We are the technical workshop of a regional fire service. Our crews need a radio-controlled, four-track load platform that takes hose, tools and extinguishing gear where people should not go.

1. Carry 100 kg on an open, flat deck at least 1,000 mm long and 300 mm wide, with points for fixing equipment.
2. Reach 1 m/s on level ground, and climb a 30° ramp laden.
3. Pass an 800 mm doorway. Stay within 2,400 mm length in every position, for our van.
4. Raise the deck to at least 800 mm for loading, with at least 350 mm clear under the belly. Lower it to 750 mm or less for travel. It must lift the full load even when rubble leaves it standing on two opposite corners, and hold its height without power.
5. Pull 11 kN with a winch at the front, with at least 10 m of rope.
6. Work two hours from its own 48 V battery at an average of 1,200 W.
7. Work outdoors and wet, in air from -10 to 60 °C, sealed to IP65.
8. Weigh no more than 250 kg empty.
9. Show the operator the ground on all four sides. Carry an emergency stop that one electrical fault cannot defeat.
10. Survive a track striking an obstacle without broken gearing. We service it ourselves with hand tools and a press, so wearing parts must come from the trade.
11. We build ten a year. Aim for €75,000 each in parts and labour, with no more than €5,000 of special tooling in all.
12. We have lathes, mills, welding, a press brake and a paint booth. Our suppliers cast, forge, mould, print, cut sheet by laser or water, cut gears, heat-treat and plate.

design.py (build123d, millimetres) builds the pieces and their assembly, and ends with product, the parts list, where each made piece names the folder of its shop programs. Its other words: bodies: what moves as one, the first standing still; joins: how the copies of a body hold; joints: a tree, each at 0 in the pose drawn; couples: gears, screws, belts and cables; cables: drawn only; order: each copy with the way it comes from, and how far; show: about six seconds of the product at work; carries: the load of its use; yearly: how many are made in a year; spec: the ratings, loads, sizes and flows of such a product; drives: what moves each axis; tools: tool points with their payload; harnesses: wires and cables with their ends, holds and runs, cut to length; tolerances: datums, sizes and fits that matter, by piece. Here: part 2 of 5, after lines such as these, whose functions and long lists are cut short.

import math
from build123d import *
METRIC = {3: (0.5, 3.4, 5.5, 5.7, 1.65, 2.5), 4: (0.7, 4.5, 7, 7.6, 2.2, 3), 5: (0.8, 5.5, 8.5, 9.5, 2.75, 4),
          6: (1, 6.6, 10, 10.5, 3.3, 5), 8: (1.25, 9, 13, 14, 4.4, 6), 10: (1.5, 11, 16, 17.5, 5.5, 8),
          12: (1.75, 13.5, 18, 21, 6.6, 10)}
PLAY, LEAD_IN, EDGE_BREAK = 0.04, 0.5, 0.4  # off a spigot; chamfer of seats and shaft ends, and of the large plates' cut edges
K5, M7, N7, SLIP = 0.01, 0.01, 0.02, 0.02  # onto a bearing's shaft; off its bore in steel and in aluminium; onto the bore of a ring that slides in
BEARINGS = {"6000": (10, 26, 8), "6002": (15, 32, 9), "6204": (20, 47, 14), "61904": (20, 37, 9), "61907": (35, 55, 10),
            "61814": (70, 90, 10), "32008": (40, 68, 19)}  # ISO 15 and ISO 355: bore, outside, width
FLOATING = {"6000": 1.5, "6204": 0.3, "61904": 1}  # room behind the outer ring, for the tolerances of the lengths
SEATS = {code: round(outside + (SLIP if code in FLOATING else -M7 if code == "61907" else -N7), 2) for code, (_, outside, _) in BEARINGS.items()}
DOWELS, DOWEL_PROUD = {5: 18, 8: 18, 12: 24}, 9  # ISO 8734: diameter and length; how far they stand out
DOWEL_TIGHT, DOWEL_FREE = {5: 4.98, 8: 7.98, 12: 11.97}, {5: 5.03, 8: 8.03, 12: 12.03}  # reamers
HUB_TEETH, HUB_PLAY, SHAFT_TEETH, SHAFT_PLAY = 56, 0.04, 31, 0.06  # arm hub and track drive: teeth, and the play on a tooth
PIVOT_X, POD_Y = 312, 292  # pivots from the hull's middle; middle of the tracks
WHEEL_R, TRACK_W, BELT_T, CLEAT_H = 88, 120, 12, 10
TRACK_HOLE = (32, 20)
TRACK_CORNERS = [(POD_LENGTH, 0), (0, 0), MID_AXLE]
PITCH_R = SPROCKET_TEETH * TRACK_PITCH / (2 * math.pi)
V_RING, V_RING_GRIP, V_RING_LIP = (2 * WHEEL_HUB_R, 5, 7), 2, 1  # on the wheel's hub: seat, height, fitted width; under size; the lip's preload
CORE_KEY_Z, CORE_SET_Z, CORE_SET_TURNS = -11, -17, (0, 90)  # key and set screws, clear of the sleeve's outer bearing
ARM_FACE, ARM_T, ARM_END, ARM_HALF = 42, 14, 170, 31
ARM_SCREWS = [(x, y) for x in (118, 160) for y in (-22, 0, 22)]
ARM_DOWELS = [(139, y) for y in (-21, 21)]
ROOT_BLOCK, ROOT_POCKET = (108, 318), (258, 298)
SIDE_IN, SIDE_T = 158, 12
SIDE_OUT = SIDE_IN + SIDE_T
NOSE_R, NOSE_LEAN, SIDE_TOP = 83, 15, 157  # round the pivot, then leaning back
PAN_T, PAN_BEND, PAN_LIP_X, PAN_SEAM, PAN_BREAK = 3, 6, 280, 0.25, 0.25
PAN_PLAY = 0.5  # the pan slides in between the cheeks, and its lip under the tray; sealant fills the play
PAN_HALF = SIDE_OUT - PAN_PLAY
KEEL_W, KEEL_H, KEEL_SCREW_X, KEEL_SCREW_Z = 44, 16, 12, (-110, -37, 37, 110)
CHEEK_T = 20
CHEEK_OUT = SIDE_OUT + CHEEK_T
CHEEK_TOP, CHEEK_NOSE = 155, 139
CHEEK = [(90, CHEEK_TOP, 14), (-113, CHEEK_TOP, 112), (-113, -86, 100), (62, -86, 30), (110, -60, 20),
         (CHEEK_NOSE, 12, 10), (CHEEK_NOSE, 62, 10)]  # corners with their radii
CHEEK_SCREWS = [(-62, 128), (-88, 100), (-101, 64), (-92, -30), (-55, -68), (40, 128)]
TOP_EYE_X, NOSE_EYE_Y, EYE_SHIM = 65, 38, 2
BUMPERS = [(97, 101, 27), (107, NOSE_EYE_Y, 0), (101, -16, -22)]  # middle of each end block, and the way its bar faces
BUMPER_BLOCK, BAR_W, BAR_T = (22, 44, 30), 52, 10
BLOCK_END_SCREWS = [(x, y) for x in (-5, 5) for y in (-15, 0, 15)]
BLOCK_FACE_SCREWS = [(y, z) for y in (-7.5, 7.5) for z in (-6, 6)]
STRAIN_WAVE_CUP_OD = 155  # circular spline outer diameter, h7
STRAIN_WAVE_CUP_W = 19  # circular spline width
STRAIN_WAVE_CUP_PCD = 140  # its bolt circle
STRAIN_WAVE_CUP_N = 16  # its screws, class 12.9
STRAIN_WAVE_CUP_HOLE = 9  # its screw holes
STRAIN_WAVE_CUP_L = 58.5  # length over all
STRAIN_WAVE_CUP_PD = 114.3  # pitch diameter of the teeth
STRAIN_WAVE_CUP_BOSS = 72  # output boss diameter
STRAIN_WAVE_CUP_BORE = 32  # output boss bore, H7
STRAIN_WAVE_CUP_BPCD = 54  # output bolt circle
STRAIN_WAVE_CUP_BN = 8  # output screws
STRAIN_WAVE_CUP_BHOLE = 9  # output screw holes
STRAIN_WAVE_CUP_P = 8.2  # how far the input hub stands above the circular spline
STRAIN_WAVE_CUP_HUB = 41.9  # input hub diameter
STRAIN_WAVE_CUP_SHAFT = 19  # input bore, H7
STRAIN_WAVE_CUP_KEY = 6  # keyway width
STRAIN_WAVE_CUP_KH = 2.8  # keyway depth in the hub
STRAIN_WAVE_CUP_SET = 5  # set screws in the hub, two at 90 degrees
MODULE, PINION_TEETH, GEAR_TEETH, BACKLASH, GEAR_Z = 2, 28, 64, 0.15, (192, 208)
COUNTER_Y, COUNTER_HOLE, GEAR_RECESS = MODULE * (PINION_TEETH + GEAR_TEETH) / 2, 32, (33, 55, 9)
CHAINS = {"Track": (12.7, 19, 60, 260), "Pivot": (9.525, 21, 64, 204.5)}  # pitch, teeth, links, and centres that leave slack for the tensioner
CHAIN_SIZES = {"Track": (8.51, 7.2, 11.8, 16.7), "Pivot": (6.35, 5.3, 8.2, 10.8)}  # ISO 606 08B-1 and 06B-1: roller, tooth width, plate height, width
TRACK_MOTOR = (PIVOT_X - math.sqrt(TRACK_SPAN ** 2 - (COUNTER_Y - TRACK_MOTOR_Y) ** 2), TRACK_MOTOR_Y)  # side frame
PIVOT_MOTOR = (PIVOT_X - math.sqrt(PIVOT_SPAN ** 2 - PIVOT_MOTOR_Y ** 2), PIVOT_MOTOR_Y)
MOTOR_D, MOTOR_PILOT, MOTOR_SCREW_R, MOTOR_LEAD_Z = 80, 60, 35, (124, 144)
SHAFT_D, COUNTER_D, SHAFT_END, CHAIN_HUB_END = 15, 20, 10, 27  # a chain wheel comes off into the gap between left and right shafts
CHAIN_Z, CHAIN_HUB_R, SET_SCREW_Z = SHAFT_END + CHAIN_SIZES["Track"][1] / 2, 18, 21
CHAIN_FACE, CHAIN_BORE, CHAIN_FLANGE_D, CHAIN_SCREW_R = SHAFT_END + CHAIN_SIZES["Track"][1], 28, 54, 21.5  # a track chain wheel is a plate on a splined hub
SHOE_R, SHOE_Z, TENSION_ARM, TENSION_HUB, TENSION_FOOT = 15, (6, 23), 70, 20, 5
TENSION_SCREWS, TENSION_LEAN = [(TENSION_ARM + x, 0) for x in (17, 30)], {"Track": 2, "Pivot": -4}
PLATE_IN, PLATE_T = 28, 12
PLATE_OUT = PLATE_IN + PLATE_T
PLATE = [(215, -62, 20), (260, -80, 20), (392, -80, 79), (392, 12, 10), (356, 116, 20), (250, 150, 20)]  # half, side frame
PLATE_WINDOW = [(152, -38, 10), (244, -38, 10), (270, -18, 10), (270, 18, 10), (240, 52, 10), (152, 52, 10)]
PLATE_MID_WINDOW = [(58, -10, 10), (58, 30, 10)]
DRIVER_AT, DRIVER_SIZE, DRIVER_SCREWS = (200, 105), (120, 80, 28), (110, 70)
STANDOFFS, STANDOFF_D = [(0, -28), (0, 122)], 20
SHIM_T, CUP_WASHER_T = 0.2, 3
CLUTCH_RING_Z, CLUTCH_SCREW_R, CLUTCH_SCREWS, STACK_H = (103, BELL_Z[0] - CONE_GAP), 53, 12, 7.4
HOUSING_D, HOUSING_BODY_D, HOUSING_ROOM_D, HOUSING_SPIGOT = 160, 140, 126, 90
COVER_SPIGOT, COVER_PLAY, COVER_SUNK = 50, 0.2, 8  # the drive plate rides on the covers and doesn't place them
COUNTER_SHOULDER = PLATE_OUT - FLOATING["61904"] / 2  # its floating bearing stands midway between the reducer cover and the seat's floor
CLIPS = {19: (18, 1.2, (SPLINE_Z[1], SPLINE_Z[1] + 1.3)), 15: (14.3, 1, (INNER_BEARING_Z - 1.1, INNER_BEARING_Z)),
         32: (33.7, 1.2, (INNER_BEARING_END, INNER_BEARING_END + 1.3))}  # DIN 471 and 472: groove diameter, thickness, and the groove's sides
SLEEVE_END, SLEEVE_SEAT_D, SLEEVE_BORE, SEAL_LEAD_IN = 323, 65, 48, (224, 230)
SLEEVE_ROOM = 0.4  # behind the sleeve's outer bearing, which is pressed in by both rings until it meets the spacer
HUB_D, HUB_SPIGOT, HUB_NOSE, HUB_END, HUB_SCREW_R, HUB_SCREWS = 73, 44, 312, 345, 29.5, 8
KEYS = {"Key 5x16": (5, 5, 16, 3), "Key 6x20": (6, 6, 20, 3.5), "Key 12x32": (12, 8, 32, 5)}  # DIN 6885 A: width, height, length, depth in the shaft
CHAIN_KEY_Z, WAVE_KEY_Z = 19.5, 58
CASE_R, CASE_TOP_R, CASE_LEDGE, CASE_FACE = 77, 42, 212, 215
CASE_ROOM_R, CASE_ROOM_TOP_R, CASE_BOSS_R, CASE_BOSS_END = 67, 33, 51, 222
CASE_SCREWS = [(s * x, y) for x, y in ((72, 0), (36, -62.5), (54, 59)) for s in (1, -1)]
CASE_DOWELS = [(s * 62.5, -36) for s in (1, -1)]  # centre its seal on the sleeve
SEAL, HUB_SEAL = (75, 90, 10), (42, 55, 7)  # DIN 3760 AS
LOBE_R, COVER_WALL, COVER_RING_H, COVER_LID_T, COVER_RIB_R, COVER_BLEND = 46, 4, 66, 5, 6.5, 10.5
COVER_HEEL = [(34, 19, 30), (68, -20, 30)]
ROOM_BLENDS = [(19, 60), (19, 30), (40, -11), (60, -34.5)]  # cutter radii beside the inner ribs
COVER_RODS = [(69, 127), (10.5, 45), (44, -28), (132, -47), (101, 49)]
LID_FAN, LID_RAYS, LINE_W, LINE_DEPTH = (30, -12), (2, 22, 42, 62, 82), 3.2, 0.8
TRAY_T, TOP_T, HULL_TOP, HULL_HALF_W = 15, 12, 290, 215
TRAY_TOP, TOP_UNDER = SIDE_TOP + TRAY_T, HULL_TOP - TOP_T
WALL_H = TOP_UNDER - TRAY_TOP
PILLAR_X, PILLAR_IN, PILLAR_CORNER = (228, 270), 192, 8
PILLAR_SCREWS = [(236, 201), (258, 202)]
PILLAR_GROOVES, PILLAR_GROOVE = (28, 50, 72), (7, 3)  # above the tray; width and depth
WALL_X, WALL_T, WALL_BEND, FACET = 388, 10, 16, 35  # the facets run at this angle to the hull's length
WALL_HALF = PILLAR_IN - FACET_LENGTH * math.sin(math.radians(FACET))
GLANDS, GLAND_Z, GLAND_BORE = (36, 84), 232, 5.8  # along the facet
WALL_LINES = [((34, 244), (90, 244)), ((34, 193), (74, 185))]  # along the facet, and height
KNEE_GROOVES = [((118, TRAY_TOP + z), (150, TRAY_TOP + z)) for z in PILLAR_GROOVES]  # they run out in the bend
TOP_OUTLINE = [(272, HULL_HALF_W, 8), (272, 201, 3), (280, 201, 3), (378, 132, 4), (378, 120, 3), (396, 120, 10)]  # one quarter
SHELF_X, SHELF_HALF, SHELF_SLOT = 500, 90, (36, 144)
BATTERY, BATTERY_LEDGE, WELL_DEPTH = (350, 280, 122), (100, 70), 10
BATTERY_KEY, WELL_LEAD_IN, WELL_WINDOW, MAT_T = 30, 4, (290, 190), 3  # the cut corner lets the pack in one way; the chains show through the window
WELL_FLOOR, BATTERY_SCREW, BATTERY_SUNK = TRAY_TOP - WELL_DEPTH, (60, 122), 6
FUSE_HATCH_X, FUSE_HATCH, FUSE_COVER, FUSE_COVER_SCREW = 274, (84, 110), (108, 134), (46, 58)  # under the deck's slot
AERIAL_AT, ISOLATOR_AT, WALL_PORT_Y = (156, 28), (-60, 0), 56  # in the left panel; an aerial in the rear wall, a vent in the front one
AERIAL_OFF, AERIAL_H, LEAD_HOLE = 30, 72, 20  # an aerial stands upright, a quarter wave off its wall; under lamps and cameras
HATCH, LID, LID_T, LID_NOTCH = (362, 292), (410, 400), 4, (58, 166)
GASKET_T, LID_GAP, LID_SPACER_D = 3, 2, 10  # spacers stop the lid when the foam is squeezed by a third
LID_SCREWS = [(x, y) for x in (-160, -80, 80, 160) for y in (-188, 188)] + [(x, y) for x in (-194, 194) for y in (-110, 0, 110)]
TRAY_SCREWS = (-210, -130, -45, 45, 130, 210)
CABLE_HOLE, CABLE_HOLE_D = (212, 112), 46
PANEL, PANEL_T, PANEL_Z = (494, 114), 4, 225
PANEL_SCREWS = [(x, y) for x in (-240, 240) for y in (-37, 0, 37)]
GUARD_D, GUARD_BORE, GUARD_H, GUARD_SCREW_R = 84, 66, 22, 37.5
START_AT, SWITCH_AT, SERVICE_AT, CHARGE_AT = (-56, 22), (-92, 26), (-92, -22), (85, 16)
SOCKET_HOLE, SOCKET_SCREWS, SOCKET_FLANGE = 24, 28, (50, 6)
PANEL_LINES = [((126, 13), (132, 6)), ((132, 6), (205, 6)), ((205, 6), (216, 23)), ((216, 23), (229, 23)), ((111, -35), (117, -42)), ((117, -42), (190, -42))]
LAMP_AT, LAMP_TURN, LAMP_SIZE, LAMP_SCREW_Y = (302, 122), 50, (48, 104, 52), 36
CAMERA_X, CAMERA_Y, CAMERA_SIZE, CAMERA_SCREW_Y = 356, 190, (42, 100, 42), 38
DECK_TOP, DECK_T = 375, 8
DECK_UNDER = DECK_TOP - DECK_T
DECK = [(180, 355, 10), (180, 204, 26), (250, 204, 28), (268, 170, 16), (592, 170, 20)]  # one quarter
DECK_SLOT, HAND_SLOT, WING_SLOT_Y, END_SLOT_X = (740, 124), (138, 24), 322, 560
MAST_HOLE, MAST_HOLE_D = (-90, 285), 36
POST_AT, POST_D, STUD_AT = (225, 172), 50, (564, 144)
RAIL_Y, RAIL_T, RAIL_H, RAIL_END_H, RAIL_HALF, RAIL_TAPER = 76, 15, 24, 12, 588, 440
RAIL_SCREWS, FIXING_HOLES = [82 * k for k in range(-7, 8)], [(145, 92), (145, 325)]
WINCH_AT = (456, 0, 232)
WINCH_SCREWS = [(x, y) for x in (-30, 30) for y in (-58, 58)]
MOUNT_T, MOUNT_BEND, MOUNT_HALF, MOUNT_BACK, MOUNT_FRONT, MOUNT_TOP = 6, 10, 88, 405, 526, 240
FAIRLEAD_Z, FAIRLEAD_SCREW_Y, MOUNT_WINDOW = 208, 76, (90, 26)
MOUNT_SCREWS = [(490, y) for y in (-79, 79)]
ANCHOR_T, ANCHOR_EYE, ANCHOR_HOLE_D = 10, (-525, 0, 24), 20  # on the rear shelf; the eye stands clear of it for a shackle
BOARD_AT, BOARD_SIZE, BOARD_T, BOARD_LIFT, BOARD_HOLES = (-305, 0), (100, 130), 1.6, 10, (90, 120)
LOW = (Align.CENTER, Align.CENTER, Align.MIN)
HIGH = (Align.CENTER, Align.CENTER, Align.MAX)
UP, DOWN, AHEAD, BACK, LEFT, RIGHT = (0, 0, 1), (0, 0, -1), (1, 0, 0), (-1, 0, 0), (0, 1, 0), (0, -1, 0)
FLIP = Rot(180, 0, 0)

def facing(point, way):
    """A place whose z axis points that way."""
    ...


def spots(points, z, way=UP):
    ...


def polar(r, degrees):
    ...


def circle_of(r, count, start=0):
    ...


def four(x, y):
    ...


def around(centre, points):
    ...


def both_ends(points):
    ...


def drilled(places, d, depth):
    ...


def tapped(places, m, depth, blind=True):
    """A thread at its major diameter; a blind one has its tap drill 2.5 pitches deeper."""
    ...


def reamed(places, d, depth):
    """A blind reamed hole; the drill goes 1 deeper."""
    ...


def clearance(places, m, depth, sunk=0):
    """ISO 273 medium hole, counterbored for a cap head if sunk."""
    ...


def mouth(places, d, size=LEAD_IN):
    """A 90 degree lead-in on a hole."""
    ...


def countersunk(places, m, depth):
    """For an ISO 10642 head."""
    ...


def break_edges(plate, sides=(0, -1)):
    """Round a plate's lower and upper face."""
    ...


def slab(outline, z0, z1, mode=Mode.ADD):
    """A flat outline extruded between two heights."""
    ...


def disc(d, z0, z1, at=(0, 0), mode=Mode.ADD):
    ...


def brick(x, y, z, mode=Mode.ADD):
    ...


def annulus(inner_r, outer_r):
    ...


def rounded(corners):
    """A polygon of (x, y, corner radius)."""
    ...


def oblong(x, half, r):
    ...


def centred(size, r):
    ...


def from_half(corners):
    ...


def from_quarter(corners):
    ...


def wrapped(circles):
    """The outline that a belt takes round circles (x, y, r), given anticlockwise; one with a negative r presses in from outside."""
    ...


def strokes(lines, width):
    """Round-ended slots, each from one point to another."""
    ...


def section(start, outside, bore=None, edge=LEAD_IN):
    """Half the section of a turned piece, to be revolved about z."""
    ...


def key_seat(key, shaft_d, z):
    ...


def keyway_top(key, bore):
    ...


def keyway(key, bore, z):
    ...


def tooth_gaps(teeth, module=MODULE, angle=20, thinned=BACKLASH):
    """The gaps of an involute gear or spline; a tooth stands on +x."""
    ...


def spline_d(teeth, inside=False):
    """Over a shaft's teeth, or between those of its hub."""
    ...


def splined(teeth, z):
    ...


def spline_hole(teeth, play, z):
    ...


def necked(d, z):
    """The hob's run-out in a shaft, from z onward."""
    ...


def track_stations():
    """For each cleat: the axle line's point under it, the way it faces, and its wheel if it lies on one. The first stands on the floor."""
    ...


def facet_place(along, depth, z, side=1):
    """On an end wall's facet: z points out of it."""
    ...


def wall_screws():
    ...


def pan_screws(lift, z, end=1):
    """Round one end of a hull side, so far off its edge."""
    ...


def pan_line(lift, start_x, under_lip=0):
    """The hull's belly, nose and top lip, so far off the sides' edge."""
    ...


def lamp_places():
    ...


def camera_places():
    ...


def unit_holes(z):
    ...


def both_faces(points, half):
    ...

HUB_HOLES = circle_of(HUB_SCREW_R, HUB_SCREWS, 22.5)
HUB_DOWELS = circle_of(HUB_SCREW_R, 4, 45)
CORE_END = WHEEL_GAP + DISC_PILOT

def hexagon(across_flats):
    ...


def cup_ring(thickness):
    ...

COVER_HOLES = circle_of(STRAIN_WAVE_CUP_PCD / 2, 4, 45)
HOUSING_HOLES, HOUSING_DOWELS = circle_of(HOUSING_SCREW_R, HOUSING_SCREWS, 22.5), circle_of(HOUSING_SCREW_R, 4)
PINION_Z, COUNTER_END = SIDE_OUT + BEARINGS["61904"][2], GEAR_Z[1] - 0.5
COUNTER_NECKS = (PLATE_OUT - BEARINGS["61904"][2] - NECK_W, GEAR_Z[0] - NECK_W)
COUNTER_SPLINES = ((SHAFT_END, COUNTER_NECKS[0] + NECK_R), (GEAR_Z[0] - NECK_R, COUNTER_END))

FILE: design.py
COUNTERSHAFT_PROFILE = (SHAFT_END, [(spline_d(SHAFT_TEETH), COUNTER_SPLINES[0][1]), (COUNTER_D + K5, COUNTER_SHOULDER), (22, SIDE_OUT), (COUNTER_D + K5, PINION_Z - 0.5),
                                    (COUNTER_D - PLAY, COUNTER_SPLINES[1][0]), (spline_d(SHAFT_TEETH), COUNTER_END)], None, 0.3)


def make_countershaft():
    with BuildPart() as shaft:
        revolve(section(*COUNTERSHAFT_PROFILE), Axis.Z)
        for neck, teeth_z in zip(COUNTER_NECKS, COUNTER_SPLINES):
            necked(COUNTER_D, neck)
            splined(SHAFT_TEETH, teeth_z)
        tapped([Pos(0, 0, COUNTER_END)], 5, 12)
    return shaft.part


PINION_PROFILE = (PINION_Z, [(26, GEAR_Z[0]), (MODULE * (PINION_TEETH + 2), GEAR_Z[1])], [(COUNTER_D, GEAR_Z[0]), (spline_d(SHAFT_TEETH, True), GEAR_Z[1])])


def make_pinion():
    with BuildPart() as pinion:
        revolve(section(*PINION_PROFILE), Axis.Z)
        slab(tooth_gaps(PINION_TEETH), *GEAR_Z, Mode.SUBTRACT)
        spline_hole(SHAFT_TEETH, SHAFT_PLAY, (PINION_Z, GEAR_Z[1]))
    return pinion.part


CHAIN_HOLES = circle_of(CHAIN_SCREW_R, 6, 30)
CHAIN_WHEEL_HUB_PROFILE = (SHAFT_END, [(CHAIN_BORE - PLAY, CHAIN_FACE), (CHAIN_FLANGE_D, CHAIN_HUB_END)], [(spline_d(SHAFT_TEETH, True), CHAIN_HUB_END)])


def make_chain_wheel_hub():
    with BuildPart() as hub:
        revolve(section(*CHAIN_WHEEL_HUB_PROFILE), Axis.Z)
        spline_hole(SHAFT_TEETH, SHAFT_PLAY, (SHAFT_END, CHAIN_HUB_END))
        tapped(spots(CHAIN_HOLES, CHAIN_FACE, DOWN), 5, CHAIN_HUB_END - CHAIN_FACE, blind=False)
        tapped([facing((CHAIN_FLANGE_D / 2, 0, SET_SCREW_Z), AHEAD)], 5, CHAIN_FLANGE_D / 2 - 8, blind=False)
    return hub.part


SLEEVE_BEARINGS = (GEAR_Z[0] + BEARINGS["61907"][2], HUB_NOSE - BEARINGS["61907"][2])  # their inner faces
SLEEVE_SHOULDERS = (SLEEVE_BEARINGS[0], SLEEVE_BEARINGS[1] - SLEEVE_ROOM)
SLEEVE_PROFILE = (GEAR_Z[0], [(MODULE * (GEAR_TEETH + 2), GEAR_Z[1]), (SEAL[0], SEAL_LEAD_IN[0]), ((SEAL[0], 70 + K5), SEAL_LEAD_IN[1]),
                              (70 + K5, POD_Y - CORE_END), (SLEEVE_SEAT_D - PLAY, SLEEVE_END)],
                  [(SEATS["61907"], SLEEVE_SHOULDERS[0]), (SLEEVE_BORE, SLEEVE_SHOULDERS[1]), (SEATS["61907"], SLEEVE_END)])


def make_gear_sleeve():
    with BuildPart() as sleeve:
        revolve(section(*SLEEVE_PROFILE), Axis.Z)
        slab(tooth_gaps(GEAR_TEETH), *GEAR_Z, Mode.SUBTRACT)
        slab(annulus(*GEAR_RECESS[:2]), GEAR_Z[0], GEAR_Z[0] + GEAR_RECESS[2], Mode.SUBTRACT)
        key_seat("Key 12x32", SLEEVE_SEAT_D, POD_Y + CORE_KEY_Z)
    return sleeve.part


SPACER_D = 41
SPACER_PROFILE = (SLEEVE_BEARINGS[0], [(SPACER_D, SLEEVE_BEARINGS[1])], [(35.5, SLEEVE_BEARINGS[1])])


def make_bearing_spacer():
    with BuildPart() as spacer:
        revolve(section(*SPACER_PROFILE), Axis.Z)
    return spacer.part


def make_gear_case():
    boss = [Pos(0, 0, CASE_BOSS_END)]
    with BuildPart() as case:
        slab(wrapped([(0, 0, CASE_R), (0, COUNTER_Y, CASE_TOP_R)]), CHEEK_OUT, CASE_LEDGE)
        slab(wrapped([(0, 0, CASE_ROOM_R - 1), (0, COUNTER_Y, CASE_ROOM_TOP_R - 2)]), CHEEK_OUT, CASE_FACE)
        disc(2 * CASE_BOSS_R, CASE_FACE, CASE_BOSS_END)
        slab(wrapped([(0, 0, CASE_ROOM_R), (0, COUNTER_Y, CASE_ROOM_TOP_R)]), CHEEK_OUT, GEAR_Z[1] + 1, Mode.SUBTRACT)
        disc(30, CASE_FACE, CASE_BOSS_END - 2, (0, COUNTER_Y))
        disc(22, GEAR_Z[1], CASE_LEDGE + 1, (0, COUNTER_Y), Mode.SUBTRACT)  # room for the pinion's end screw
        drilled(boss, SEAL[1] - 8, CASE_BOSS_END - CHEEK_OUT)
        drilled(boss, SEAL[1], SEAL[2])
        mouth(boss, SEAL[1])
        clearance(spots(CASE_SCREWS, CASE_LEDGE), 5, CASE_LEDGE - CHEEK_OUT)
        reamed(spots(CASE_DOWELS, CHEEK_OUT, DOWN), DOWEL_FREE[5], DOWEL_PROUD + 0.5)
    return case.part


MOTOR_HOLES = circle_of(MOTOR_SCREW_R, 4, 45)
DRIVER_HOLES = four(DRIVER_SCREWS[0] / 2, DRIVER_SCREWS[1] / 2)


def chain_radius(kind):
    pitch, teeth, _, _ = CHAINS[kind]
    return pitch / 2 / math.sin(math.pi / teeth)


def chain_slope(kind):
    """Radians by which the shoe bends each half of the slack run inward."""
    pitch, teeth, links, span = CHAINS[kind]
    return math.acos(span / ((links - teeth) * pitch - span))


def shoe_circle(kind):
    """The shoe's middle in the chain's frame, and the radius on which the rollers pass it."""
    r, slope = SHOE_R + CHAIN_SIZES[kind][2] / 2, chain_slope(kind)
    return 0, CHAINS[kind][3] / 2 * math.tan(slope) - (chain_radius(kind) + r) / math.cos(slope), r


def chain_place(kind, end):
    """In the side frame: midway between the wheels, y toward the straight run, which is the lower one of a track chain."""
    (x, y), driven_y, turn = (TRACK_MOTOR, COUNTER_Y, 180) if kind == "Track" else (PIVOT_MOTOR, 0, 0)
    return Pos(end * (x + PIVOT_X) / 2, (y + driven_y) / 2) * Rot(0, 0, turn + end * math.degrees(math.atan2(driven_y - y, PIVOT_X - x)))


def tensioner_place(kind, end):
    """On the drive plate's inner face: from the shoe's middle, x along the arm."""
    x, y, _ = (chain_place(kind, end) * Pos(*shoe_circle(kind)[:2])).position
    back, up = polar(1, TENSION_LEAN[kind])
    return Plane((x, y, PLATE_IN), x_dir=(-end * back, up, 0), z_dir=DOWN).location


def make_drive_plate():
    with BuildPart() as plate:
        slab(from_half(PLATE), PLATE_IN, PLATE_OUT)
        for window in (rounded(PLATE_WINDOW), rounded(PLATE_WINDOW).mirror(Plane.YZ), from_half(PLATE_MID_WINDOW)):
            slab(window, PLATE_IN, PLATE_OUT, Mode.SUBTRACT)
        for centres, d, depth in (([(PIVOT_X, 0)], COVER_SPIGOT, PLATE_T), ([TRACK_MOTOR, PIVOT_MOTOR], MOTOR_PILOT, 4),
                                  ([(PIVOT_X, COUNTER_Y)], SEATS["61904"], BEARINGS["61904"][2] + FLOATING["61904"])):
            drilled(spots(both_ends(centres), PLATE_OUT), d, depth)
            mouth(spots(both_ends(centres), PLATE_OUT), d)
        drilled(spots(both_ends([TRACK_MOTOR, PIVOT_MOTOR]), PLATE_OUT), MOTOR_PILOT - 8, PLATE_T)
        drilled(spots(both_ends([(PIVOT_X, COUNTER_Y)]), PLATE_OUT), COUNTER_HOLE, PLATE_T)
        clearance(spots(STANDOFFS, PLATE_OUT), 8, PLATE_T)
        sunk = around(TRACK_MOTOR, MOTOR_HOLES) + around(PIVOT_MOTOR, MOTOR_HOLES) + around((PIVOT_X, 0), COVER_HOLES)
        clearance(spots(both_ends(sunk), PLATE_IN, DOWN), 6, PLATE_T, 6)
        tapped(spots(both_ends(around(DRIVER_AT, DRIVER_HOLES)), PLATE_OUT), 4, PLATE_T, blind=False)
        tapped([tensioner_place(kind, end) * Pos(*at) for kind in CHAINS for end in (1, -1) for at in TENSION_SCREWS], 5, PLATE_T, blind=False)
    return plate.part


STANDOFF_PROFILE = (PLATE_OUT, [(STANDOFF_D, SIDE_IN)])


def make_plate_spacer():
    with BuildPart() as spacer:
        revolve(section(*STANDOFF_PROFILE), Axis.Z)
        tapped([Pos(0, 0, SIDE_IN), facing((0, 0, PLATE_OUT), DOWN)], 8, 16)
    return spacer.part


# ======================================================================== lower hull
def blend(lobe, rod, side):
    """The cutter's circle in the corner between a lobe and a tie rod's rib."""
    a, b, c = LOBE_R + COVER_BLEND + 0.1, COVER_RIB_R + COVER_BLEND + 0.1, math.dist(lobe, rod)
    angle = math.atan2(rod[1] - lobe[1], rod[0] - lobe[0]) + side * math.acos((a * a + c * c - b * b) / (2 * a * c))
    return *around(lobe, [polar(a, math.degrees(angle))])[0], -COVER_BLEND


def cover_outline():
    low, high = (*PIVOT_MOTOR, LOBE_R), (*TRACK_MOTOR, LOBE_R)
    circles = [*COVER_HEEL, low]
    for before, rod, after in ((low, COVER_RODS[3], low), (low, COVER_RODS[4], high), (high, COVER_RODS[0], high)):
        circles += [blend(before[:2], rod, -1), (*rod, COVER_RIB_R), blend(after[:2], rod, 1), after]
    return wrapped(circles)


def cover_room():
    r, blends = LOBE_R - COVER_WALL, [(*p, COVER_BLEND) for p in ROOM_BLENDS]
    ribs = [(*p, -COVER_RIB_R) for p in COVER_RODS]
    heel = (*COVER_HEEL[0][:2], COVER_HEEL[0][2] - COVER_WALL)
    return wrapped([(*TRACK_MOTOR, r), blends[0], ribs[1], blends[1], heel, blends[2], ribs[2], blends[3], (*PIVOT_MOTOR, r), ribs[4]])


def make_motor_cover():
    with BuildPart() as ring:
        slab(cover_outline(), -COVER_RING_H / 2, COVER_RING_H / 2)
        slab(cover_room(), -COVER_RING_H / 2, COVER_RING_H / 2, Mode.SUBTRACT)
        clearance(spots(COVER_RODS, COVER_RING_H / 2), 5, COVER_RING_H)
    return ring.part


def make_motor_lid_right():
    rays = [tuple(around(LID_FAN, [polar(r, a) for r in (32, 74 if a == LID_RAYS[2] else 112)])) for a in LID_RAYS]
    with BuildPart() as lid:
        slab(cover_outline(), 0, COVER_LID_T)
        slab(strokes(rays, LINE_W), COVER_LID_T - LINE_DEPTH, COVER_LID_T, Mode.SUBTRACT)
        clearance(spots(COVER_RODS, COVER_LID_T), 5, COVER_LID_T)
    return lid.part


def make_motor_lid_left():
    right = make_motor_lid_right()
    with BuildPart() as lid:
        add(right)
        mirror(about=Plane.YZ, mode=Mode.REPLACE)
    return lid.part


KEEL_HOLES = [(s * KEEL_SCREW_X, KEEL_H / 2 - NOSE_R) for s in (-1, 1)]
SIDE_MID = SIDE_IN + SIDE_T / 2


def make_hull_side():
    edge = pan_line(0, 0, PAN_PLAY)[1:-1] + [(PAN_LIP_X - PAN_PLAY, y, 0) for y in (SIDE_TOP - PAN_T - PAN_PLAY, SIDE_TOP)]
    pivots = spots(both_ends([(PIVOT_X, 0)]), SIDE_OUT)
    with BuildPart() as side:
        slab(from_half(edge), SIDE_IN, SIDE_OUT)
        break_edges(side, [-1])
        for opening in (cover_room(), cover_room().mirror(Plane.YZ)):
            slab(opening, SIDE_IN, SIDE_OUT, Mode.SUBTRACT)
        drilled(pivots, HOUSING_SPIGOT, SIDE_T)
        drilled(spots(both_ends([(PIVOT_X, COUNTER_Y)]), SIDE_OUT), COUNTER_HOLE, SIDE_T)
        drilled(spots(both_ends(around((PIVOT_X, 0), HOUSING_DOWELS)), SIDE_OUT), DOWEL_TIGHT[12], SIDE_T)
        countersunk(spots(both_ends(around((PIVOT_X, 0), HOUSING_HOLES)) + STANDOFFS, SIDE_OUT), 8, SIDE_T)
        clearance(spots(KEEL_HOLES, SIDE_OUT), 5, SIDE_T)
        tapped(spots(both_ends(around((PIVOT_X, 0), CHEEK_SCREWS)), SIDE_OUT), 6, SIDE_T, blind=False)
        tapped(spots(both_ends(COVER_RODS), SIDE_OUT), 5, SIDE_T, blind=False)
        tapped(pan_screws(0, SIDE_MID) + pan_screws(0, SIDE_MID, -1), 5, 10.5)
        tapped([facing((x, SIDE_TOP, SIDE_MID), (0, 1, 0)) for x in TRAY_SCREWS], 6, 14)
    return side.part


def seam_screws(lift, end=1):
    return [facing((end * KEEL_SCREW_X, -NOSE_R - lift, z), (0, -1, 0)) for z in KEEL_SCREW_Z]


def belly_screws():
    return pan_screws(PAN_T, SIDE_MID) + pan_screws(PAN_T, -SIDE_MID) + seam_screws(PAN_T)


def make_belly_pan():
    with BuildPart() as pan:
        slab(rounded(pan_line(PAN_T, PAN_SEAM) + pan_line(0, PAN_SEAM)[::-1]), -PAN_HALF, PAN_HALF)
        ends = pan.faces().sort_by(Axis.Z)
        chamfer(ends[0].edges() + ends[-1].edges() + pan.faces().sort_by(Axis.X)[0].edges().filter_by(Axis.Z), PAN_BREAK)
        clearance(belly_screws(), 5, PAN_T)
    return pan.part


def make_cross_member():
    with BuildPart() as keel:
        brick((-KEEL_W / 2, KEEL_W / 2), (-NOSE_R, KEEL_H - NOSE_R), (-SIDE_IN, SIDE_IN))
        tapped(both_faces(KEEL_HOLES, SIDE_IN), 5, 15)
        tapped(seam_screws(0) + seam_screws(0, -1), 5, 10.5)
    return keel.part


def bumper_places(z):
    return [Pos(x, y, z) * Rot(0, 0, turn) for x, y, turn in BUMPERS]


EYE_PLACES = [Plane((TOP_EYE_X, CHEEK_TOP, 0), x_dir=(1, 0, 0), z_dir=(0, 1, 0)).location,
              Plane((CHEEK_NOSE, NOSE_EYE_Y, 0), x_dir=(0, 1, 0), z_dir=(1, 0, 0)).location]


def make_cheek():
    """In the corner frame, about its own middle plane: it fits either hand."""
    top = CHEEK_T / 2
    with BuildPart() as cheek:
        slab(rounded(CHEEK), -top, top)
        drilled([Pos(0, 0, top)], HOUSING_SPIGOT, CHEEK_T)
        drilled([Pos(0, COUNTER_Y, top)], COUNTER_HOLE, CHEEK_T)  # the rib traps the countershaft's bearing against the hull side
        drilled(both_faces([(0, COUNTER_Y)], top), SEATS["61904"], BEARINGS["61904"][2] + 0.2)
        for at, d in (((0, 0), HOUSING_SPIGOT), ((0, COUNTER_Y), SEATS["61904"])):
            mouth(both_faces([at], top), d)
        clearance(spots(CHEEK_SCREWS, top), 6, CHEEK_T)
        clearance([block * Pos(x, y) for block in bumper_places(top) for x, y in BLOCK_END_SCREWS], 4, CHEEK_T)
        tapped(spots(CASE_SCREWS, top), 5, CHEEK_T, blind=False)
        drilled(spots(CASE_DOWELS, top), DOWEL_TIGHT[5], CHEEK_T)
        tapped(EYE_PLACES, 10, 17.5)
    return cheek.part


def make_bumper_block():
    with BuildPart() as block:
        Box(*BUMPER_BLOCK)
        tapped(spots(BLOCK_END_SCREWS, BUMPER_BLOCK[2] / 2), 4, 11.5)
        tapped([facing((BUMPER_BLOCK[0] / 2, y, z), (1, 0, 0)) for y, z in BLOCK_FACE_SCREWS], 4, 9.5)
    return block.part


BAR_HOLES = both_ends([(SIDE_OUT - BUMPER_BLOCK[2] / 2 + z, y) for y, z in BLOCK_FACE_SCREWS])


def make_bumper_bar():
    with BuildPart() as bar:
        slab(centred((2 * SIDE_OUT - 1, BAR_W), 1.5), 0, BAR_T)
        break_edges(bar)
        clearance(spots(BAR_HOLES, BAR_T), 4, BAR_T)
    return bar.part


# ======================================================================== upper hull and deck
PILLAR_HOLES = [p for screw in PILLAR_SCREWS for p in four(*screw)]
TRAY_HOLES = [(x, s * SIDE_MID) for x in TRAY_SCREWS for s in (-1, 1)]
BOARD_POSTS = around(BOARD_AT, four(BOARD_HOLES[0] / 2, BOARD_HOLES[1] / 2))


def battery_outline(play=0):
    x, y = BATTERY[0] / 2 + play, BATTERY[1] / 2 + play
    return rounded([(*corner, 12) for corner in ((BATTERY_KEY - x, -y), (x, -y), (x, y), (-x, y), (-x, BATTERY_KEY - y))])


WELL_PLAY, CLINCH_HOLE = 0.5, 8.7


def make_hull_tray():
    quarter = [(PILLAR_X[1], HULL_HALF_W, PILLAR_CORNER), (PILLAR_X[1], PILLAR_IN, 0), (WALL_X, WALL_HALF, 12),
               (WALL_X, SHELF_HALF, 8), (SHELF_X, SHELF_HALF, 12)]
    with BuildPart() as tray:
        slab(from_quarter(quarter), SIDE_TOP, TRAY_TOP)
        slab(Pos(-WINCH_AT[0], 0) * centred(SHELF_SLOT, 12), SIDE_TOP, TRAY_TOP, Mode.SUBTRACT)
        break_edges(tray)
        slab(battery_outline(WELL_PLAY), WELL_FLOOR, TRAY_TOP, Mode.SUBTRACT)
        chamfer(tray.faces().sort_by(Axis.Z)[-1].inner_wires().sort_by(SortBy.LENGTH)[-1].edges(), WELL_LEAD_IN)
        slab(centred(WELL_WINDOW, 20), SIDE_TOP, WELL_FLOOR, Mode.SUBTRACT)
        drilled(spots(four(*BATTERY_SCREW), WELL_FLOOR), CLINCH_HOLE, TRAY_T)
        tapped(spots(MOUNT_SCREWS, TRAY_TOP), 8, TRAY_T, blind=False)
        drilled(spots(four(*CABLE_HOLE), TRAY_TOP), CABLE_HOLE_D, TRAY_T)
        mouth(spots(four(*CABLE_HOLE), TRAY_TOP), CABLE_HOLE_D, 2)
        clearance(spots(TRAY_HOLES, TRAY_TOP), 6, TRAY_T, 7)
        countersunk(spots(PILLAR_HOLES + both_ends(wall_screws()), SIDE_TOP, DOWN), 5, TRAY_T)
        clearance(spots(both_ends(around(WINCH_AT, WINCH_SCREWS)), TRAY_TOP), 8, TRAY_T)  # the rear four hold the anchor plate
        tapped(unit_holes(TRAY_TOP), 5, 7.5)
        tapped(spots(BOARD_POSTS, TRAY_TOP), 3, 8)
    return tray.part


def fitting_screws():
    """Under the hull top, for the lamps and the cameras."""
    pairs = [(p, LAMP_SCREW_Y) for p in lamp_places()] + [(p, CAMERA_SCREW_Y) for p in camera_places()]
    return [place * Pos(0, s * y, -TOP_T) * FLIP for place, y in pairs for s in (-1, 1)]


FUSE_COVER_HOLES = four(*FUSE_COVER_SCREW)


def make_hull_top():
    with BuildPart() as top:
        slab(from_quarter(TOP_OUTLINE), TOP_UNDER, HULL_TOP)
        slab(centred(HATCH, 12), TOP_UNDER, HULL_TOP, Mode.SUBTRACT)
        slab(Pos(FUSE_HATCH_X, 0) * centred(FUSE_HATCH, 25), TOP_UNDER, HULL_TOP, Mode.SUBTRACT)
        drilled(lamp_places() + camera_places(), LEAD_HOLE, TOP_T)  # for their leads
        break_edges(top)
        countersunk(spots(PILLAR_HOLES + both_ends(wall_screws()), HULL_TOP), 5, TOP_T)
        clearance(spots(four(*POST_AT), HULL_TOP), 12, TOP_T)
        clearance(fitting_screws(), 5, TOP_T)
        tapped(spots(LID_SCREWS + around((FUSE_HATCH_X, 0), FUSE_COVER_HOLES), HULL_TOP), 5, 7.5)
        tapped(unit_holes(TOP_UNDER), 5, 7.5)
    return top.part


def make_corner_pillar():
    """About its own half height: turned over, it fits the other hand."""
    (x0, x1), half, (width, depth) = PILLAR_X, WALL_H / 2, PILLAR_GROOVE
    heel = facet_place(0, WALL_T, 0).position  # the end wall butts on a slanted face of its own width
    with BuildPart() as pillar:
        slab(rounded([(x0, heel.Y, 0), (heel.X, heel.Y, 0), (x1, PILLAR_IN, 0), (x1, HULL_HALF_W, 0), (x0, HULL_HALF_W, 0)]), -half, half)
        for z in PILLAR_GROOVES:
            z -= PILLAR_GROOVES[1]
            brick((x1 - depth, x1), (heel.Y, HULL_HALF_W), (z - width / 2, z + width / 2), Mode.SUBTRACT)
            extrude(Plane.XZ.offset(-HULL_HALF_W) * strokes([((PANEL[0] / 2 + width, z), (x1, z))], width), amount=depth, dir=(0, -1, 0), mode=Mode.SUBTRACT)
        tapped(both_faces(PILLAR_SCREWS, half), 5, 11.5)
        tapped([facing((x, HULL_HALF_W, z), (0, 1, 0)) for x, z in PANEL_SCREWS if x > 0], 5, 9.5)
    return pillar.part


WALL_GROOVES = [(WALL_LINES, LINE_W, LINE_DEPTH), (KNEE_GROOVES, *PILLAR_GROOVE)]
WALL_PORT = Plane((WALL_X, WALL_PORT_Y, GLAND_Z), x_dir=UP, z_dir=AHEAD).location


def make_end_wall():
    inner = facet_place(0, WALL_T, 0).position
    knee = WALL_HALF - WALL_T * math.tan(math.radians(45 - FACET / 2))
    half = [(WALL_X, WALL_HALF, WALL_BEND + WALL_T), (PILLAR_X[1], PILLAR_IN, 0), (inner.X, inner.Y, 0), (WALL_X - WALL_T, knee, WALL_BEND)]
    with BuildPart() as wall:
        slab(rounded(half + [(x, -y, r) for x, y, r in reversed(half)]), TRAY_TOP, TOP_UNDER)
        break_edges(wall)
        tapped(spots(wall_screws(), TOP_UNDER) + spots(wall_screws(), TRAY_TOP, DOWN), 5, 11.5)
        tapped([facet_place(along, 0, GLAND_Z, -1) for along in GLANDS] + [WALL_PORT], 12, WALL_T, blind=False)  # M12 x 1.5
        for side in (1, -1):
            facet = Plane((PILLAR_X[1], side * PILLAR_IN, 0), x_dir=(*polar(1, -side * FACET), 0), z_dir=(*polar(1, -90 - side * FACET), 0))
            for lines, width, depth in WALL_GROOVES:
                extrude(facet * strokes(lines, width), amount=depth, both=True, mode=Mode.SUBTRACT)
                for line in lines:
                    extrude(facet * strokes([line], width + 2 * EDGE_BREAK), amount=EDGE_BREAK, taper=45, mode=Mode.SUBTRACT)
    return wall.part


PANEL_GROOVES = [((h * a[0], a[1]), (h * b[0], b[1])) for h in (1, -1) for a, b in PANEL_LINES]


def panel_plate(panel):
    slab(centred(PANEL, 4), 0, PANEL_T)
    slab(strokes(PANEL_GROOVES, LINE_W), PANEL_T - LINE_DEPTH, PANEL_T, Mode.SUBTRACT)
    break_edges(panel)
    clearance(spots(PANEL_SCREWS, PANEL_T), 5, PANEL_T)


def make_side_panel():
    with BuildPart() as panel:  # the left one, with the battery isolator and an aerial
        panel_plate(panel)
        drilled(spots([ISOLATOR_AT], PANEL_T), 22.3, PANEL_T)
        drilled(spots([AERIAL_AT], PANEL_T), 12.3, PANEL_T)
    return panel.part


GUARD_HOLES = circle_of(GUARD_SCREW_R, 3, 90)
SOCKET_HOLES = four(SOCKET_SCREWS / 2, SOCKET_SCREWS / 2)


def make_control_panel():
    with BuildPart() as panel:
        panel_plate(panel)
        drilled(spots([(0, 0), SWITCH_AT], PANEL_T), 22.3, PANEL_T)  # IEC 60947-5-1
        drilled(spots([START_AT], PANEL_T), 16.2, PANEL_T)
        drilled(spots([SERVICE_AT, CHARGE_AT], PANEL_T), SOCKET_HOLE, PANEL_T)
        tapped(spots(around(SERVICE_AT, SOCKET_HOLES) + around(CHARGE_AT, SOCKET_HOLES), PANEL_T), 3, PANEL_T, blind=False)
        clearance(spots(GUARD_HOLES, PANEL_T), 4, PANEL_T)
    return panel.part


GUARD_PROFILE = (0, [(GUARD_D, GUARD_H)], [(GUARD_BORE, GUARD_H)], 1.5)


def make_stop_guard():
    with BuildPart() as guard:
        revolve(section(*GUARD_PROFILE), Axis.Z)
        tapped(spots(GUARD_HOLES, 0, DOWN), 4, 9.5)
    return guard.part


def lid_outline():
    x, y = LID[0] / 2, LID[1] / 2
    return from_quarter([(*LID_NOTCH, 6), (LID_NOTCH[0], y, 6), (x - 20, y, 12), (x - 10, y - 60, 20), (x, y - 70, 10)])


def make_battery_lid():
    with BuildPart() as lid:
        slab(lid_outline(), 0, LID_T)
        clearance(spots(LID_SCREWS, LID_T), 5, LID_T)
    return lid.part


def make_lid_gasket():
    with BuildPart() as gasket:  # closed-cell EPDM
        slab(lid_outline(), 0, GASKET_T)
        slab(centred(HATCH, 12), 0, GASKET_T, Mode.SUBTRACT)
        drilled(spots(LID_SCREWS, GASKET_T), LID_SPACER_D + 0.3, GASKET_T)
    return gasket.part


def make_fuse_cover():
    with BuildPart() as cover:
        slab(centred(FUSE_COVER, 8), 0, LID_T)
        clearance(spots(FUSE_COVER_HOLES, LID_T), 5, LID_T)
    return cover.part


def make_fuse_gasket():
    with BuildPart() as gasket:  # closed-cell EPDM
        slab(centred(FUSE_COVER, 8), 0, GASKET_T)
        slab(centred(FUSE_HATCH, 25), 0, GASKET_T, Mode.SUBTRACT)
        drilled(spots(FUSE_COVER_HOLES, GASKET_T), LID_SPACER_D + 0.3, GASKET_T)
    return gasket.part

def make_battery_mat():
    with BuildPart() as mat:  # keeps the heat of tray and motor bay from the pack
        slab(battery_outline(-2), 0, MAT_T)
        drilled(spots(four(*BATTERY_SCREW), MAT_T), 9, MAT_T)
    return mat.part


POST_PROFILE = (HULL_TOP, [(POST_D, DECK_UNDER)])


def make_deck_post():
    with BuildPart() as post:
        revolve(section(*POST_PROFILE), Axis.Z)
        tapped([Pos(0, 0, DECK_UNDER), facing((0, 0, HULL_TOP), DOWN)], 12, 25)
    return post.part


RAIL_HOLES = [(x, s * RAIL_Y) for x in RAIL_SCREWS for s in (-1, 1)]
LOAD_HOLES = [p for at in FIXING_HOLES for p in four(*at)]


def make_deck():
    with BuildSketch() as outline:
        add(from_quarter(DECK))
        SlotOverall(*DECK_SLOT, mode=Mode.SUBTRACT)
        with Locations((0, WING_SLOT_Y), (0, -WING_SLOT_Y)):
            SlotOverall(*HAND_SLOT, mode=Mode.SUBTRACT)
        with Locations((END_SLOT_X, 0), (-END_SLOT_X, 0)):
            SlotOverall(*HAND_SLOT, rotation=90, mode=Mode.SUBTRACT)
    with BuildPart() as deck:
        slab(outline.sketch, DECK_UNDER, DECK_TOP)
        drilled(spots([MAST_HOLE], DECK_TOP), MAST_HOLE_D, DECK_T)
        break_edges(deck)
        clearance(spots(four(*POST_AT), DECK_TOP), 12, DECK_T)
        mouth(spots(four(*POST_AT), DECK_TOP), METRIC[12][1], 5.2)  # the heads stand 1.5 proud
        countersunk(spots(RAIL_HOLES, DECK_TOP), 5, DECK_T)
        tapped(spots(four(*STUD_AT), DECK_TOP), 10, DECK_T, blind=False)
        tapped(spots(LOAD_HOLES, DECK_TOP), 6, DECK_T, blind=False)
        mouth(spots(LOAD_HOLES, DECK_TOP) + spots(LOAD_HOLES, DECK_UNDER, DOWN), 6, EDGE_BREAK)
    return deck.part


def make_deck_rail():
    """y = 0 lies under the deck."""
    with BuildPart() as rail:
        slab(from_half([(RAIL_TAPER, -RAIL_H, 100), (RAIL_HALF, -RAIL_END_H, 3), (RAIL_HALF, 0, 0)]), -RAIL_T / 2, RAIL_T / 2)
        break_edges(rail)
        tapped([facing((x, 0, 0), LEFT) for x in RAIL_SCREWS[1:-1]], 5, 13.5)
        tapped([facing((s * RAIL_SCREWS[-1], 0, 0), LEFT) for s in (-1, 1)], 5, RAIL_H, blind=False)
    return rail.part


def make_winch_mount():
    inner, top = MOUNT_FRONT - MOUNT_T, TRAY_TOP + MOUNT_T
    side = rounded([(MOUNT_BACK, TRAY_TOP, 0), (MOUNT_FRONT, TRAY_TOP, MOUNT_BEND + MOUNT_T), (MOUNT_FRONT, MOUNT_TOP, 0),
                    (inner, MOUNT_TOP, 0), (inner, top, MOUNT_BEND), (MOUNT_BACK, top, 0)])
    with BuildPart() as mount:
        extrude(Plane.XZ * side, amount=MOUNT_HALF, both=True)
        extrude(Pos(inner, 0, FAIRLEAD_Z) * (Plane.YZ * centred(MOUNT_WINDOW, 6)), amount=MOUNT_T, dir=(1, 0, 0), mode=Mode.SUBTRACT)
        clearance(spots(around(WINCH_AT, WINCH_SCREWS) + MOUNT_SCREWS, top), 8, MOUNT_T)
        clearance([facing((MOUNT_FRONT, s * FAIRLEAD_SCREW_Y, FAIRLEAD_Z), (1, 0, 0)) for s in (-1, 1)], 8, MOUNT_T)
    return mount.part


def make_anchor_plate():
    """Braces the hull from behind against the winch's pull."""
    top = TRAY_TOP + ANCHOR_T
    corners = [(*p, 12) for p in around((-WINCH_AT[0], 0), [WINCH_SCREWS[k] for k in (0, 2, 3, 1)])]
    with BuildPart() as anchor:
        slab(wrapped(corners + [ANCHOR_EYE]), TRAY_TOP, top)
        drilled(spots([ANCHOR_EYE[:2]], top), ANCHOR_HOLE_D, ANCHOR_T)
        tapped(spots(around((-WINCH_AT[0], 0), WINCH_SCREWS), top), 8, ANCHOR_T, blind=False)
    return anchor.part


def make_controller_board():
    with BuildPart() as board:
        Box(*BOARD_SIZE, BOARD_T, align=LOW)
        drilled(spots(four(BOARD_HOLES[0] / 2, BOARD_HOLES[1] / 2), BOARD_T), 3.2, BOARD_T)
    return board.part


# ======================================================================== bought parts
def make_screw(kind, m, length):
    _, _, cap_d, button_d, button_h, key = METRIC[m]
    with BuildPart() as screw:
        disc(m, -length, 0)
        if kind == "Cap":
            disc(cap_d, 0, m)
            slab(hexagon(key), 0.45 * m, m, Mode.SUBTRACT)
        elif kind == "Button":
            with BuildSketch(Plane.XZ):
                with BuildLine():
                    Polyline((0.4 * m, button_h), (0, button_h), (0, 0), (button_d / 2, 0), (button_d / 2, 0.15 * button_h))
                    RadiusArc((button_d / 2, 0.15 * button_h), (0.4 * m, button_h), -button_d / 2)
                make_face()
            revolve(axis=Axis.Z)
            slab(hexagon(0.6 * m), 0.4 * button_h, button_h, Mode.SUBTRACT)
        else:
            if kind == "Countersunk":
                Cone(m / 2, 1.12 * m, 0.62 * m, align=HIGH)
            slab(hexagon(0.6 * m if kind == "Countersunk" else 0.5 * m), -0.44 * m, 0, Mode.SUBTRACT)
    return screw.part


def make_rod(d, length):
    with BuildPart() as rod:
        revolve(section(-length, [(d, 0)]), Axis.Z)
    return rod.part


def make_nut(m, across_flats, height):
    with BuildPart() as nut:
        slab(hexagon(across_flats), 0, height)
        Hole(m / 2)
    return nut.part


def make_stop_nut(m, across_flats, hexagon_h, height):
    """ISO 7040, with its nylon ring."""
    with BuildPart() as nut:
        slab(hexagon(across_flats), 0, hexagon_h)
        disc(across_flats - 1, hexagon_h, height)
        Hole(m / 2)
    return nut.part


def make_dome_nut():
    with BuildPart() as nut:
        slab(hexagon(8), 0, 4)
        disc(7.6, 4, 10)
        fillet(nut.edges().sort_by(Axis.Z)[-1], 3.6)
        disc(5, 0, 7, mode=Mode.SUBTRACT)
    return nut.part


def make_ring(bore, outside, width):
    with BuildPart() as ring:
        slab(annulus(bore / 2, outside / 2), 0, width)
    return ring.part


def make_bearing_ring(code, inner):
    bore, outside, width = BEARINGS[code]
    race = bore + 0.32 * (outside - bore)
    return make_ring(bore, race, width) if inner else make_ring(race + 0.06, outside, width)


def make_taper_ring(inner):
    """32008: z = 0 is the cup's back; the rollers go with the cone."""
    with BuildPart() as ring:
        with BuildSketch(Plane.XZ):
            if inner:
                Polygon((20, 0), (28.2, 0), (31.8, 14.5), (26.5, 16), (26.5, 19), (20, 19), align=None)
            else:
                Polygon((28.24, 0), (34, 0), (34, 14.5), (31.84, 14.5), align=None)
        revolve(axis=Axis.Z)
    return ring.part


def make_lock_nut():
    with BuildPart() as nut:
        revolve(section(0, [(50, 2), (58, 9)], [(40, 9)], 0.3), Axis.Z)
        with PolarLocations(29, 4):
            Box(5, 6, 20, mode=Mode.SUBTRACT)
    return nut.part


def make_friction_shim():
    with BuildPart() as shim:
        cup_ring(SHIM_T)
    return shim.part


def make_hub_shim():
    with BuildPart() as shim:
        slab(annulus(HUB_SPIGOT / 2 + 0.25, HUB_D / 2 - 0.5), 0, SHIM_T)
        clearance(spots(HUB_HOLES, SHIM_T), 6, SHIM_T)
        drilled(spots(HUB_DOWELS, SHIM_T), 8.2, SHIM_T)
    return shim.part


def make_arm_shim():
    with BuildPart() as shim:
        slab(oblong((ROOT_BLOCK[0] + 2, ARM_END), ARM_HALF - 1, 4), 0, SHIM_T)
        clearance(spots(ARM_SCREWS, SHIM_T), 6, SHIM_T)
        drilled(spots(ARM_DOWELS, SHIM_T), 12.2, SHIM_T)
    return shim.part


def make_clutch_springs():
    """Four DIN 6796 washers for M6, in series."""
    count, thickness, bore, outside = 4, 1.5, 6.4, 14
    rise = STACK_H / count - thickness
    with BuildPart() as stack:
        with BuildSketch(Plane.XZ):
            Polygon((bore / 2, 0), (outside / 2, 0), (outside / 2, STACK_H), (bore / 2, STACK_H), align=None)
            for k in range(1, count):
                z, (gaping, shut) = k * STACK_H / count, (outside / 2, bore / 2 + 0.5) if k % 2 else (bore / 2, outside / 2 - 0.5)
                Polygon(*[(gaping, z - rise), (gaping, z + rise), (shut, z)][::1 if k % 2 else -1], align=None, mode=Mode.SUBTRACT)
        revolve(axis=Axis.Z)
    return stack.part


def make_circlip(d):
    groove_d, thickness, _ = CLIPS[d]
    way = 1 if groove_d < d else -1  # outward from a shaft's groove, inward from a bore's
    eyes = [polar(groove_d / 2 + way * 2.3, s * 18) for s in (-1, 1)]
    with BuildPart() as clip:
        with BuildSketch():
            add(annulus(*sorted((groove_d / 2, groove_d / 2 + way * 2.5))))
            Rectangle(groove_d, 2 * eyes[1][1] - 4, align=(Align.MIN, Align.CENTER), mode=Mode.SUBTRACT)
            with Locations(*eyes):
                Circle(2.2)
                Circle(1, mode=Mode.SUBTRACT)
        extrude(amount=thickness)
    return clip.part


def make_v_ring():
    """Drawn free; z = 0 is the face that its lip runs on."""
    r, height, width = (V_RING[0] - V_RING_GRIP) / 2, *V_RING[1:]
    with BuildPart() as ring:
        with BuildSketch(Plane.XZ):
            Polygon((r, 1.5), (r + height, -V_RING_LIP), (r + height, 0.3), (r + 2, 2.3), (r + height, 3.2), (r + height - 1, width), (r, width), align=None)
        revolve(axis=Axis.Z)
    return ring.part


def make_lip_seal(bore, outside, w):
    r, out = bore / 2, outside / 2  # lips and jacket are oversize when free, and are drawn as fitted
    with BuildPart() as seal:
        with BuildSketch(Plane.XZ):
            Polygon((r + 2, 0), (out, 0), (out, w), (out - 2.5, w), (out - 2.5, 3), (r + 3.5, 3), (r + 3.5, w - 0.5), (r + 2, w - 0.5),
                    (r, w - 2.5), (r, w - 3), (r + 2, 2.5), (r, 1), (r, 0.5), align=None)
        revolve(axis=Axis.Z)
    return seal.part


def make_key(name):
    width, height, length, _ = KEYS[name]
    with BuildPart() as key:
        with BuildSketch():
            SlotOverall(length, width)
        extrude(amount=height)
    return key.part


def make_track():
    skin, edge = WHEEL_R + BELT_T, TRACK_W / 2
    with BuildPart() as lug:  # a cleat outside and a guide horn inside, on each side of the holes
        for levels in (((skin - 3, 44, 11, edge - 0.5), (skin + CLEAT_H, 33, 14, edge - 9)), ((WHEEL_R + 1, 22, 11, 24), (WHEEL_R - 22, 5, 14, 19))):
            for r, length, z0, z1 in levels:
                with BuildSketch(Plane.YZ.offset(r)):
                    with Locations((0, (z0 + z1) / 2)):
                        Rectangle(length, z1 - z0)
            loft(ruled=True)
        mirror(about=Plane.XY)
    places = [Pos(*at) * Rot(0, 0, normal) for at, normal, _ in track_stations()]
    with BuildPart() as track:
        slab(wrapped([(*c, skin) for c in TRACK_CORNERS]), -edge, edge)
        slab(wrapped([(*c, WHEEL_R) for c in TRACK_CORNERS]), -edge, edge, Mode.SUBTRACT)
        with Locations(*[p * Pos(PITCH_R, 0) for p in places[1::2]]):
            Box(3 * BELT_T, *TRACK_HOLE, mode=Mode.SUBTRACT)
        with Locations(*places[::2]):
            add(lug.part)
    return track.part


def make_strain_wave_cup_circular_spline():
    with BuildPart() as ring:
        Cylinder(STRAIN_WAVE_CUP_OD / 2, STRAIN_WAVE_CUP_W, align=(Align.CENTER, Align.CENTER, Align.MIN))
        chamfer(ring.edges().filter_by(GeomType.CIRCLE), 0.01 * STRAIN_WAVE_CUP_OD)
        Hole(0.501 * STRAIN_WAVE_CUP_PD)  # the fine teeth (0.2 to 1 mm high) are drawn as smooth faces
        with PolarLocations(STRAIN_WAVE_CUP_PCD / 2, STRAIN_WAVE_CUP_N):
            Hole(STRAIN_WAVE_CUP_HOLE / 2)
    return ring.part


def make_strain_wave_cup_flexspline():
    r, t = 0.4965 * STRAIN_WAVE_CUP_PD, 0.012 * STRAIN_WAVE_CUP_PD  # outside radius and wall of the cup
    low, b = STRAIN_WAVE_CUP_P + STRAIN_WAVE_CUP_W - STRAIN_WAVE_CUP_L, STRAIN_WAVE_CUP_BOSS / 2
    with BuildPart() as cup:
        with BuildSketch(Plane.XZ):
            with BuildLine():
                Polyline((0, low), (b, low), (b, low + t / 2), (r - 4 * t, low + t / 2), (r - t / 2, low + 4 * t), (r - t / 2, -t), (r, 0), (r, STRAIN_WAVE_CUP_W),
                         (r - 1.5 * t, STRAIN_WAVE_CUP_W), (r - 1.5 * t, -t), (r - 1.5 * t, low + 4.5 * t), (r - 4.5 * t, low + 1.5 * t), (b, low + 1.5 * t), (b, low + 7 * t), (0, low + 7 * t), close=True)
            make_face()
        revolve(axis=Axis.Z)
        Hole(STRAIN_WAVE_CUP_BORE / 2)
        with PolarLocations(STRAIN_WAVE_CUP_BPCD / 2, STRAIN_WAVE_CUP_BN):
            Hole(STRAIN_WAVE_CUP_BHOLE / 2)
    return cup.part


def make_strain_wave_cup_wave_generator():
    ball, mid = 0.07 * STRAIN_WAVE_CUP_PD, 0.41 * STRAIN_WAVE_CUP_PD  # balls of the thin bearing and their circle; its ellipse (a few tenths) isn't drawn
    up = (Align.CENTER, Align.CENTER, Align.MAX)
    with BuildPart() as plug:
        with Locations((0, 0, STRAIN_WAVE_CUP_W - 0.3)):
            Cylinder(0.475 * STRAIN_WAVE_CUP_PD, STRAIN_WAVE_CUP_W - 0.3, align=up)
        with BuildSketch(Plane.XY.offset(STRAIN_WAVE_CUP_W)):  # gap between the races, where the balls show
            Circle(mid + 0.4 * ball)
            Circle(mid - 0.4 * ball, mode=Mode.SUBTRACT)
        extrude(amount=-STRAIN_WAVE_CUP_W / 2, mode=Mode.SUBTRACT)
        with Locations((0, 0, STRAIN_WAVE_CUP_W / 2)):
            with PolarLocations(mid, 23):
                Sphere(ball / 2)
        with Locations((0, 0, STRAIN_WAVE_CUP_W + STRAIN_WAVE_CUP_P)):
            Cylinder(STRAIN_WAVE_CUP_HUB / 2, STRAIN_WAVE_CUP_W + STRAIN_WAVE_CUP_P, align=up)
            Hole(STRAIN_WAVE_CUP_SHAFT / 2)
            if STRAIN_WAVE_CUP_KEY:
                with Locations((0, STRAIN_WAVE_CUP_SHAFT / 4 + STRAIN_WAVE_CUP_KH / 2, 0)):
                    Box(STRAIN_WAVE_CUP_KEY, STRAIN_WAVE_CUP_SHAFT / 2 + STRAIN_WAVE_CUP_KH, 3 * (STRAIN_WAVE_CUP_W + STRAIN_WAVE_CUP_P), mode=Mode.SUBTRACT)
        with Locations(Location((0, -STRAIN_WAVE_CUP_HUB / 4, STRAIN_WAVE_CUP_W + STRAIN_WAVE_CUP_P / 2), (90, 0, 0)), Location((STRAIN_WAVE_CUP_HUB / 4, 0, STRAIN_WAVE_CUP_W + STRAIN_WAVE_CUP_P / 2), (0, 90, 0))):
            Cylinder(STRAIN_WAVE_CUP_SET / 2, STRAIN_WAVE_CUP_HUB / 2, mode=Mode.SUBTRACT)
    return plug.part


def make_gearmotor_case(end):
    """Gearbox, motor, brake and encoder, one behind the other; the leads leave on +x."""
    with BuildPart() as case:
        revolve(section(PLATE_OUT - 3, [(MOTOR_PILOT, PLATE_OUT), (MOTOR_D, 112), (MOTOR_D - 8, 116), (MOTOR_D, end - 62),
                                        (MOTOR_D - 4, end - 24), (MOTOR_D - 20, end)]), Axis.Z)
        drilled([facing((0, 0, PLATE_OUT - 3), DOWN)], 20.06, 33)
        tapped(spots(MOTOR_HOLES, PLATE_OUT, DOWN), 6, 15, blind=False)
    return case.part


def make_gearmotor_shaft(kind):
    nose = [(spline_d(SHAFT_TEETH), CHAIN_HUB_END)] if kind == "Track" else [(SHAFT_D, CHAIN_HUB_END + 2)]
    with BuildPart() as shaft:
        revolve(section(SHAFT_END, [*nose, (20, PLATE_OUT + 30)]), Axis.Z)
        if kind == "Track":
            splined(SHAFT_TEETH, (SHAFT_END, CHAIN_HUB_END))
        else:
            key_seat("Key 5x16", SHAFT_D, CHAIN_KEY_Z)
    return shaft.part


WHEEL_SET_HOLE = facing((CHAIN_HUB_R, 0, SET_SCREW_Z), AHEAD)
WHEEL_SET_TIP = {"Track": spline_d(SHAFT_TEETH) / 2, "Pivot": keyway_top("Key 5x16", SHAFT_D) - 0.3}


def make_chain_wheel(kind):
    (roller, width, _, _), r = CHAIN_SIZES[kind], chain_radius(kind)
    with BuildPart() as wheel:
        with BuildSketch(Plane.XY.offset(CHAIN_Z)):
            Circle(r + 0.35 * roller)
            with PolarLocations(r, CHAINS[kind][1]):
                Circle(0.507 * roller, mode=Mode.SUBTRACT)
                Polygon(*[(x * roller, y * roller) for x, y in ((-0.2, -0.46), (0.47, -0.74), (0.47, 0.74), (-0.2, 0.46))], align=None, mode=Mode.SUBTRACT)
        extrude(amount=width / 2, both=True)
        if kind == "Track":  # a plate wheel, bored and drilled for its hub
            drilled([Pos(0, 0, CHAIN_FACE)], CHAIN_BORE, width)
            countersunk(spots(CHAIN_HOLES, SHAFT_END, DOWN), 5, width)
        else:
            disc(2 * CHAIN_HUB_R, SHAFT_END, CHAIN_HUB_END)
            Hole(SHAFT_D / 2)
            keyway("Key 5x16", SHAFT_D, (0, CHAIN_HUB_END))
            tapped([WHEEL_SET_HOLE], 5, 10, blind=False)
    return wheel.part
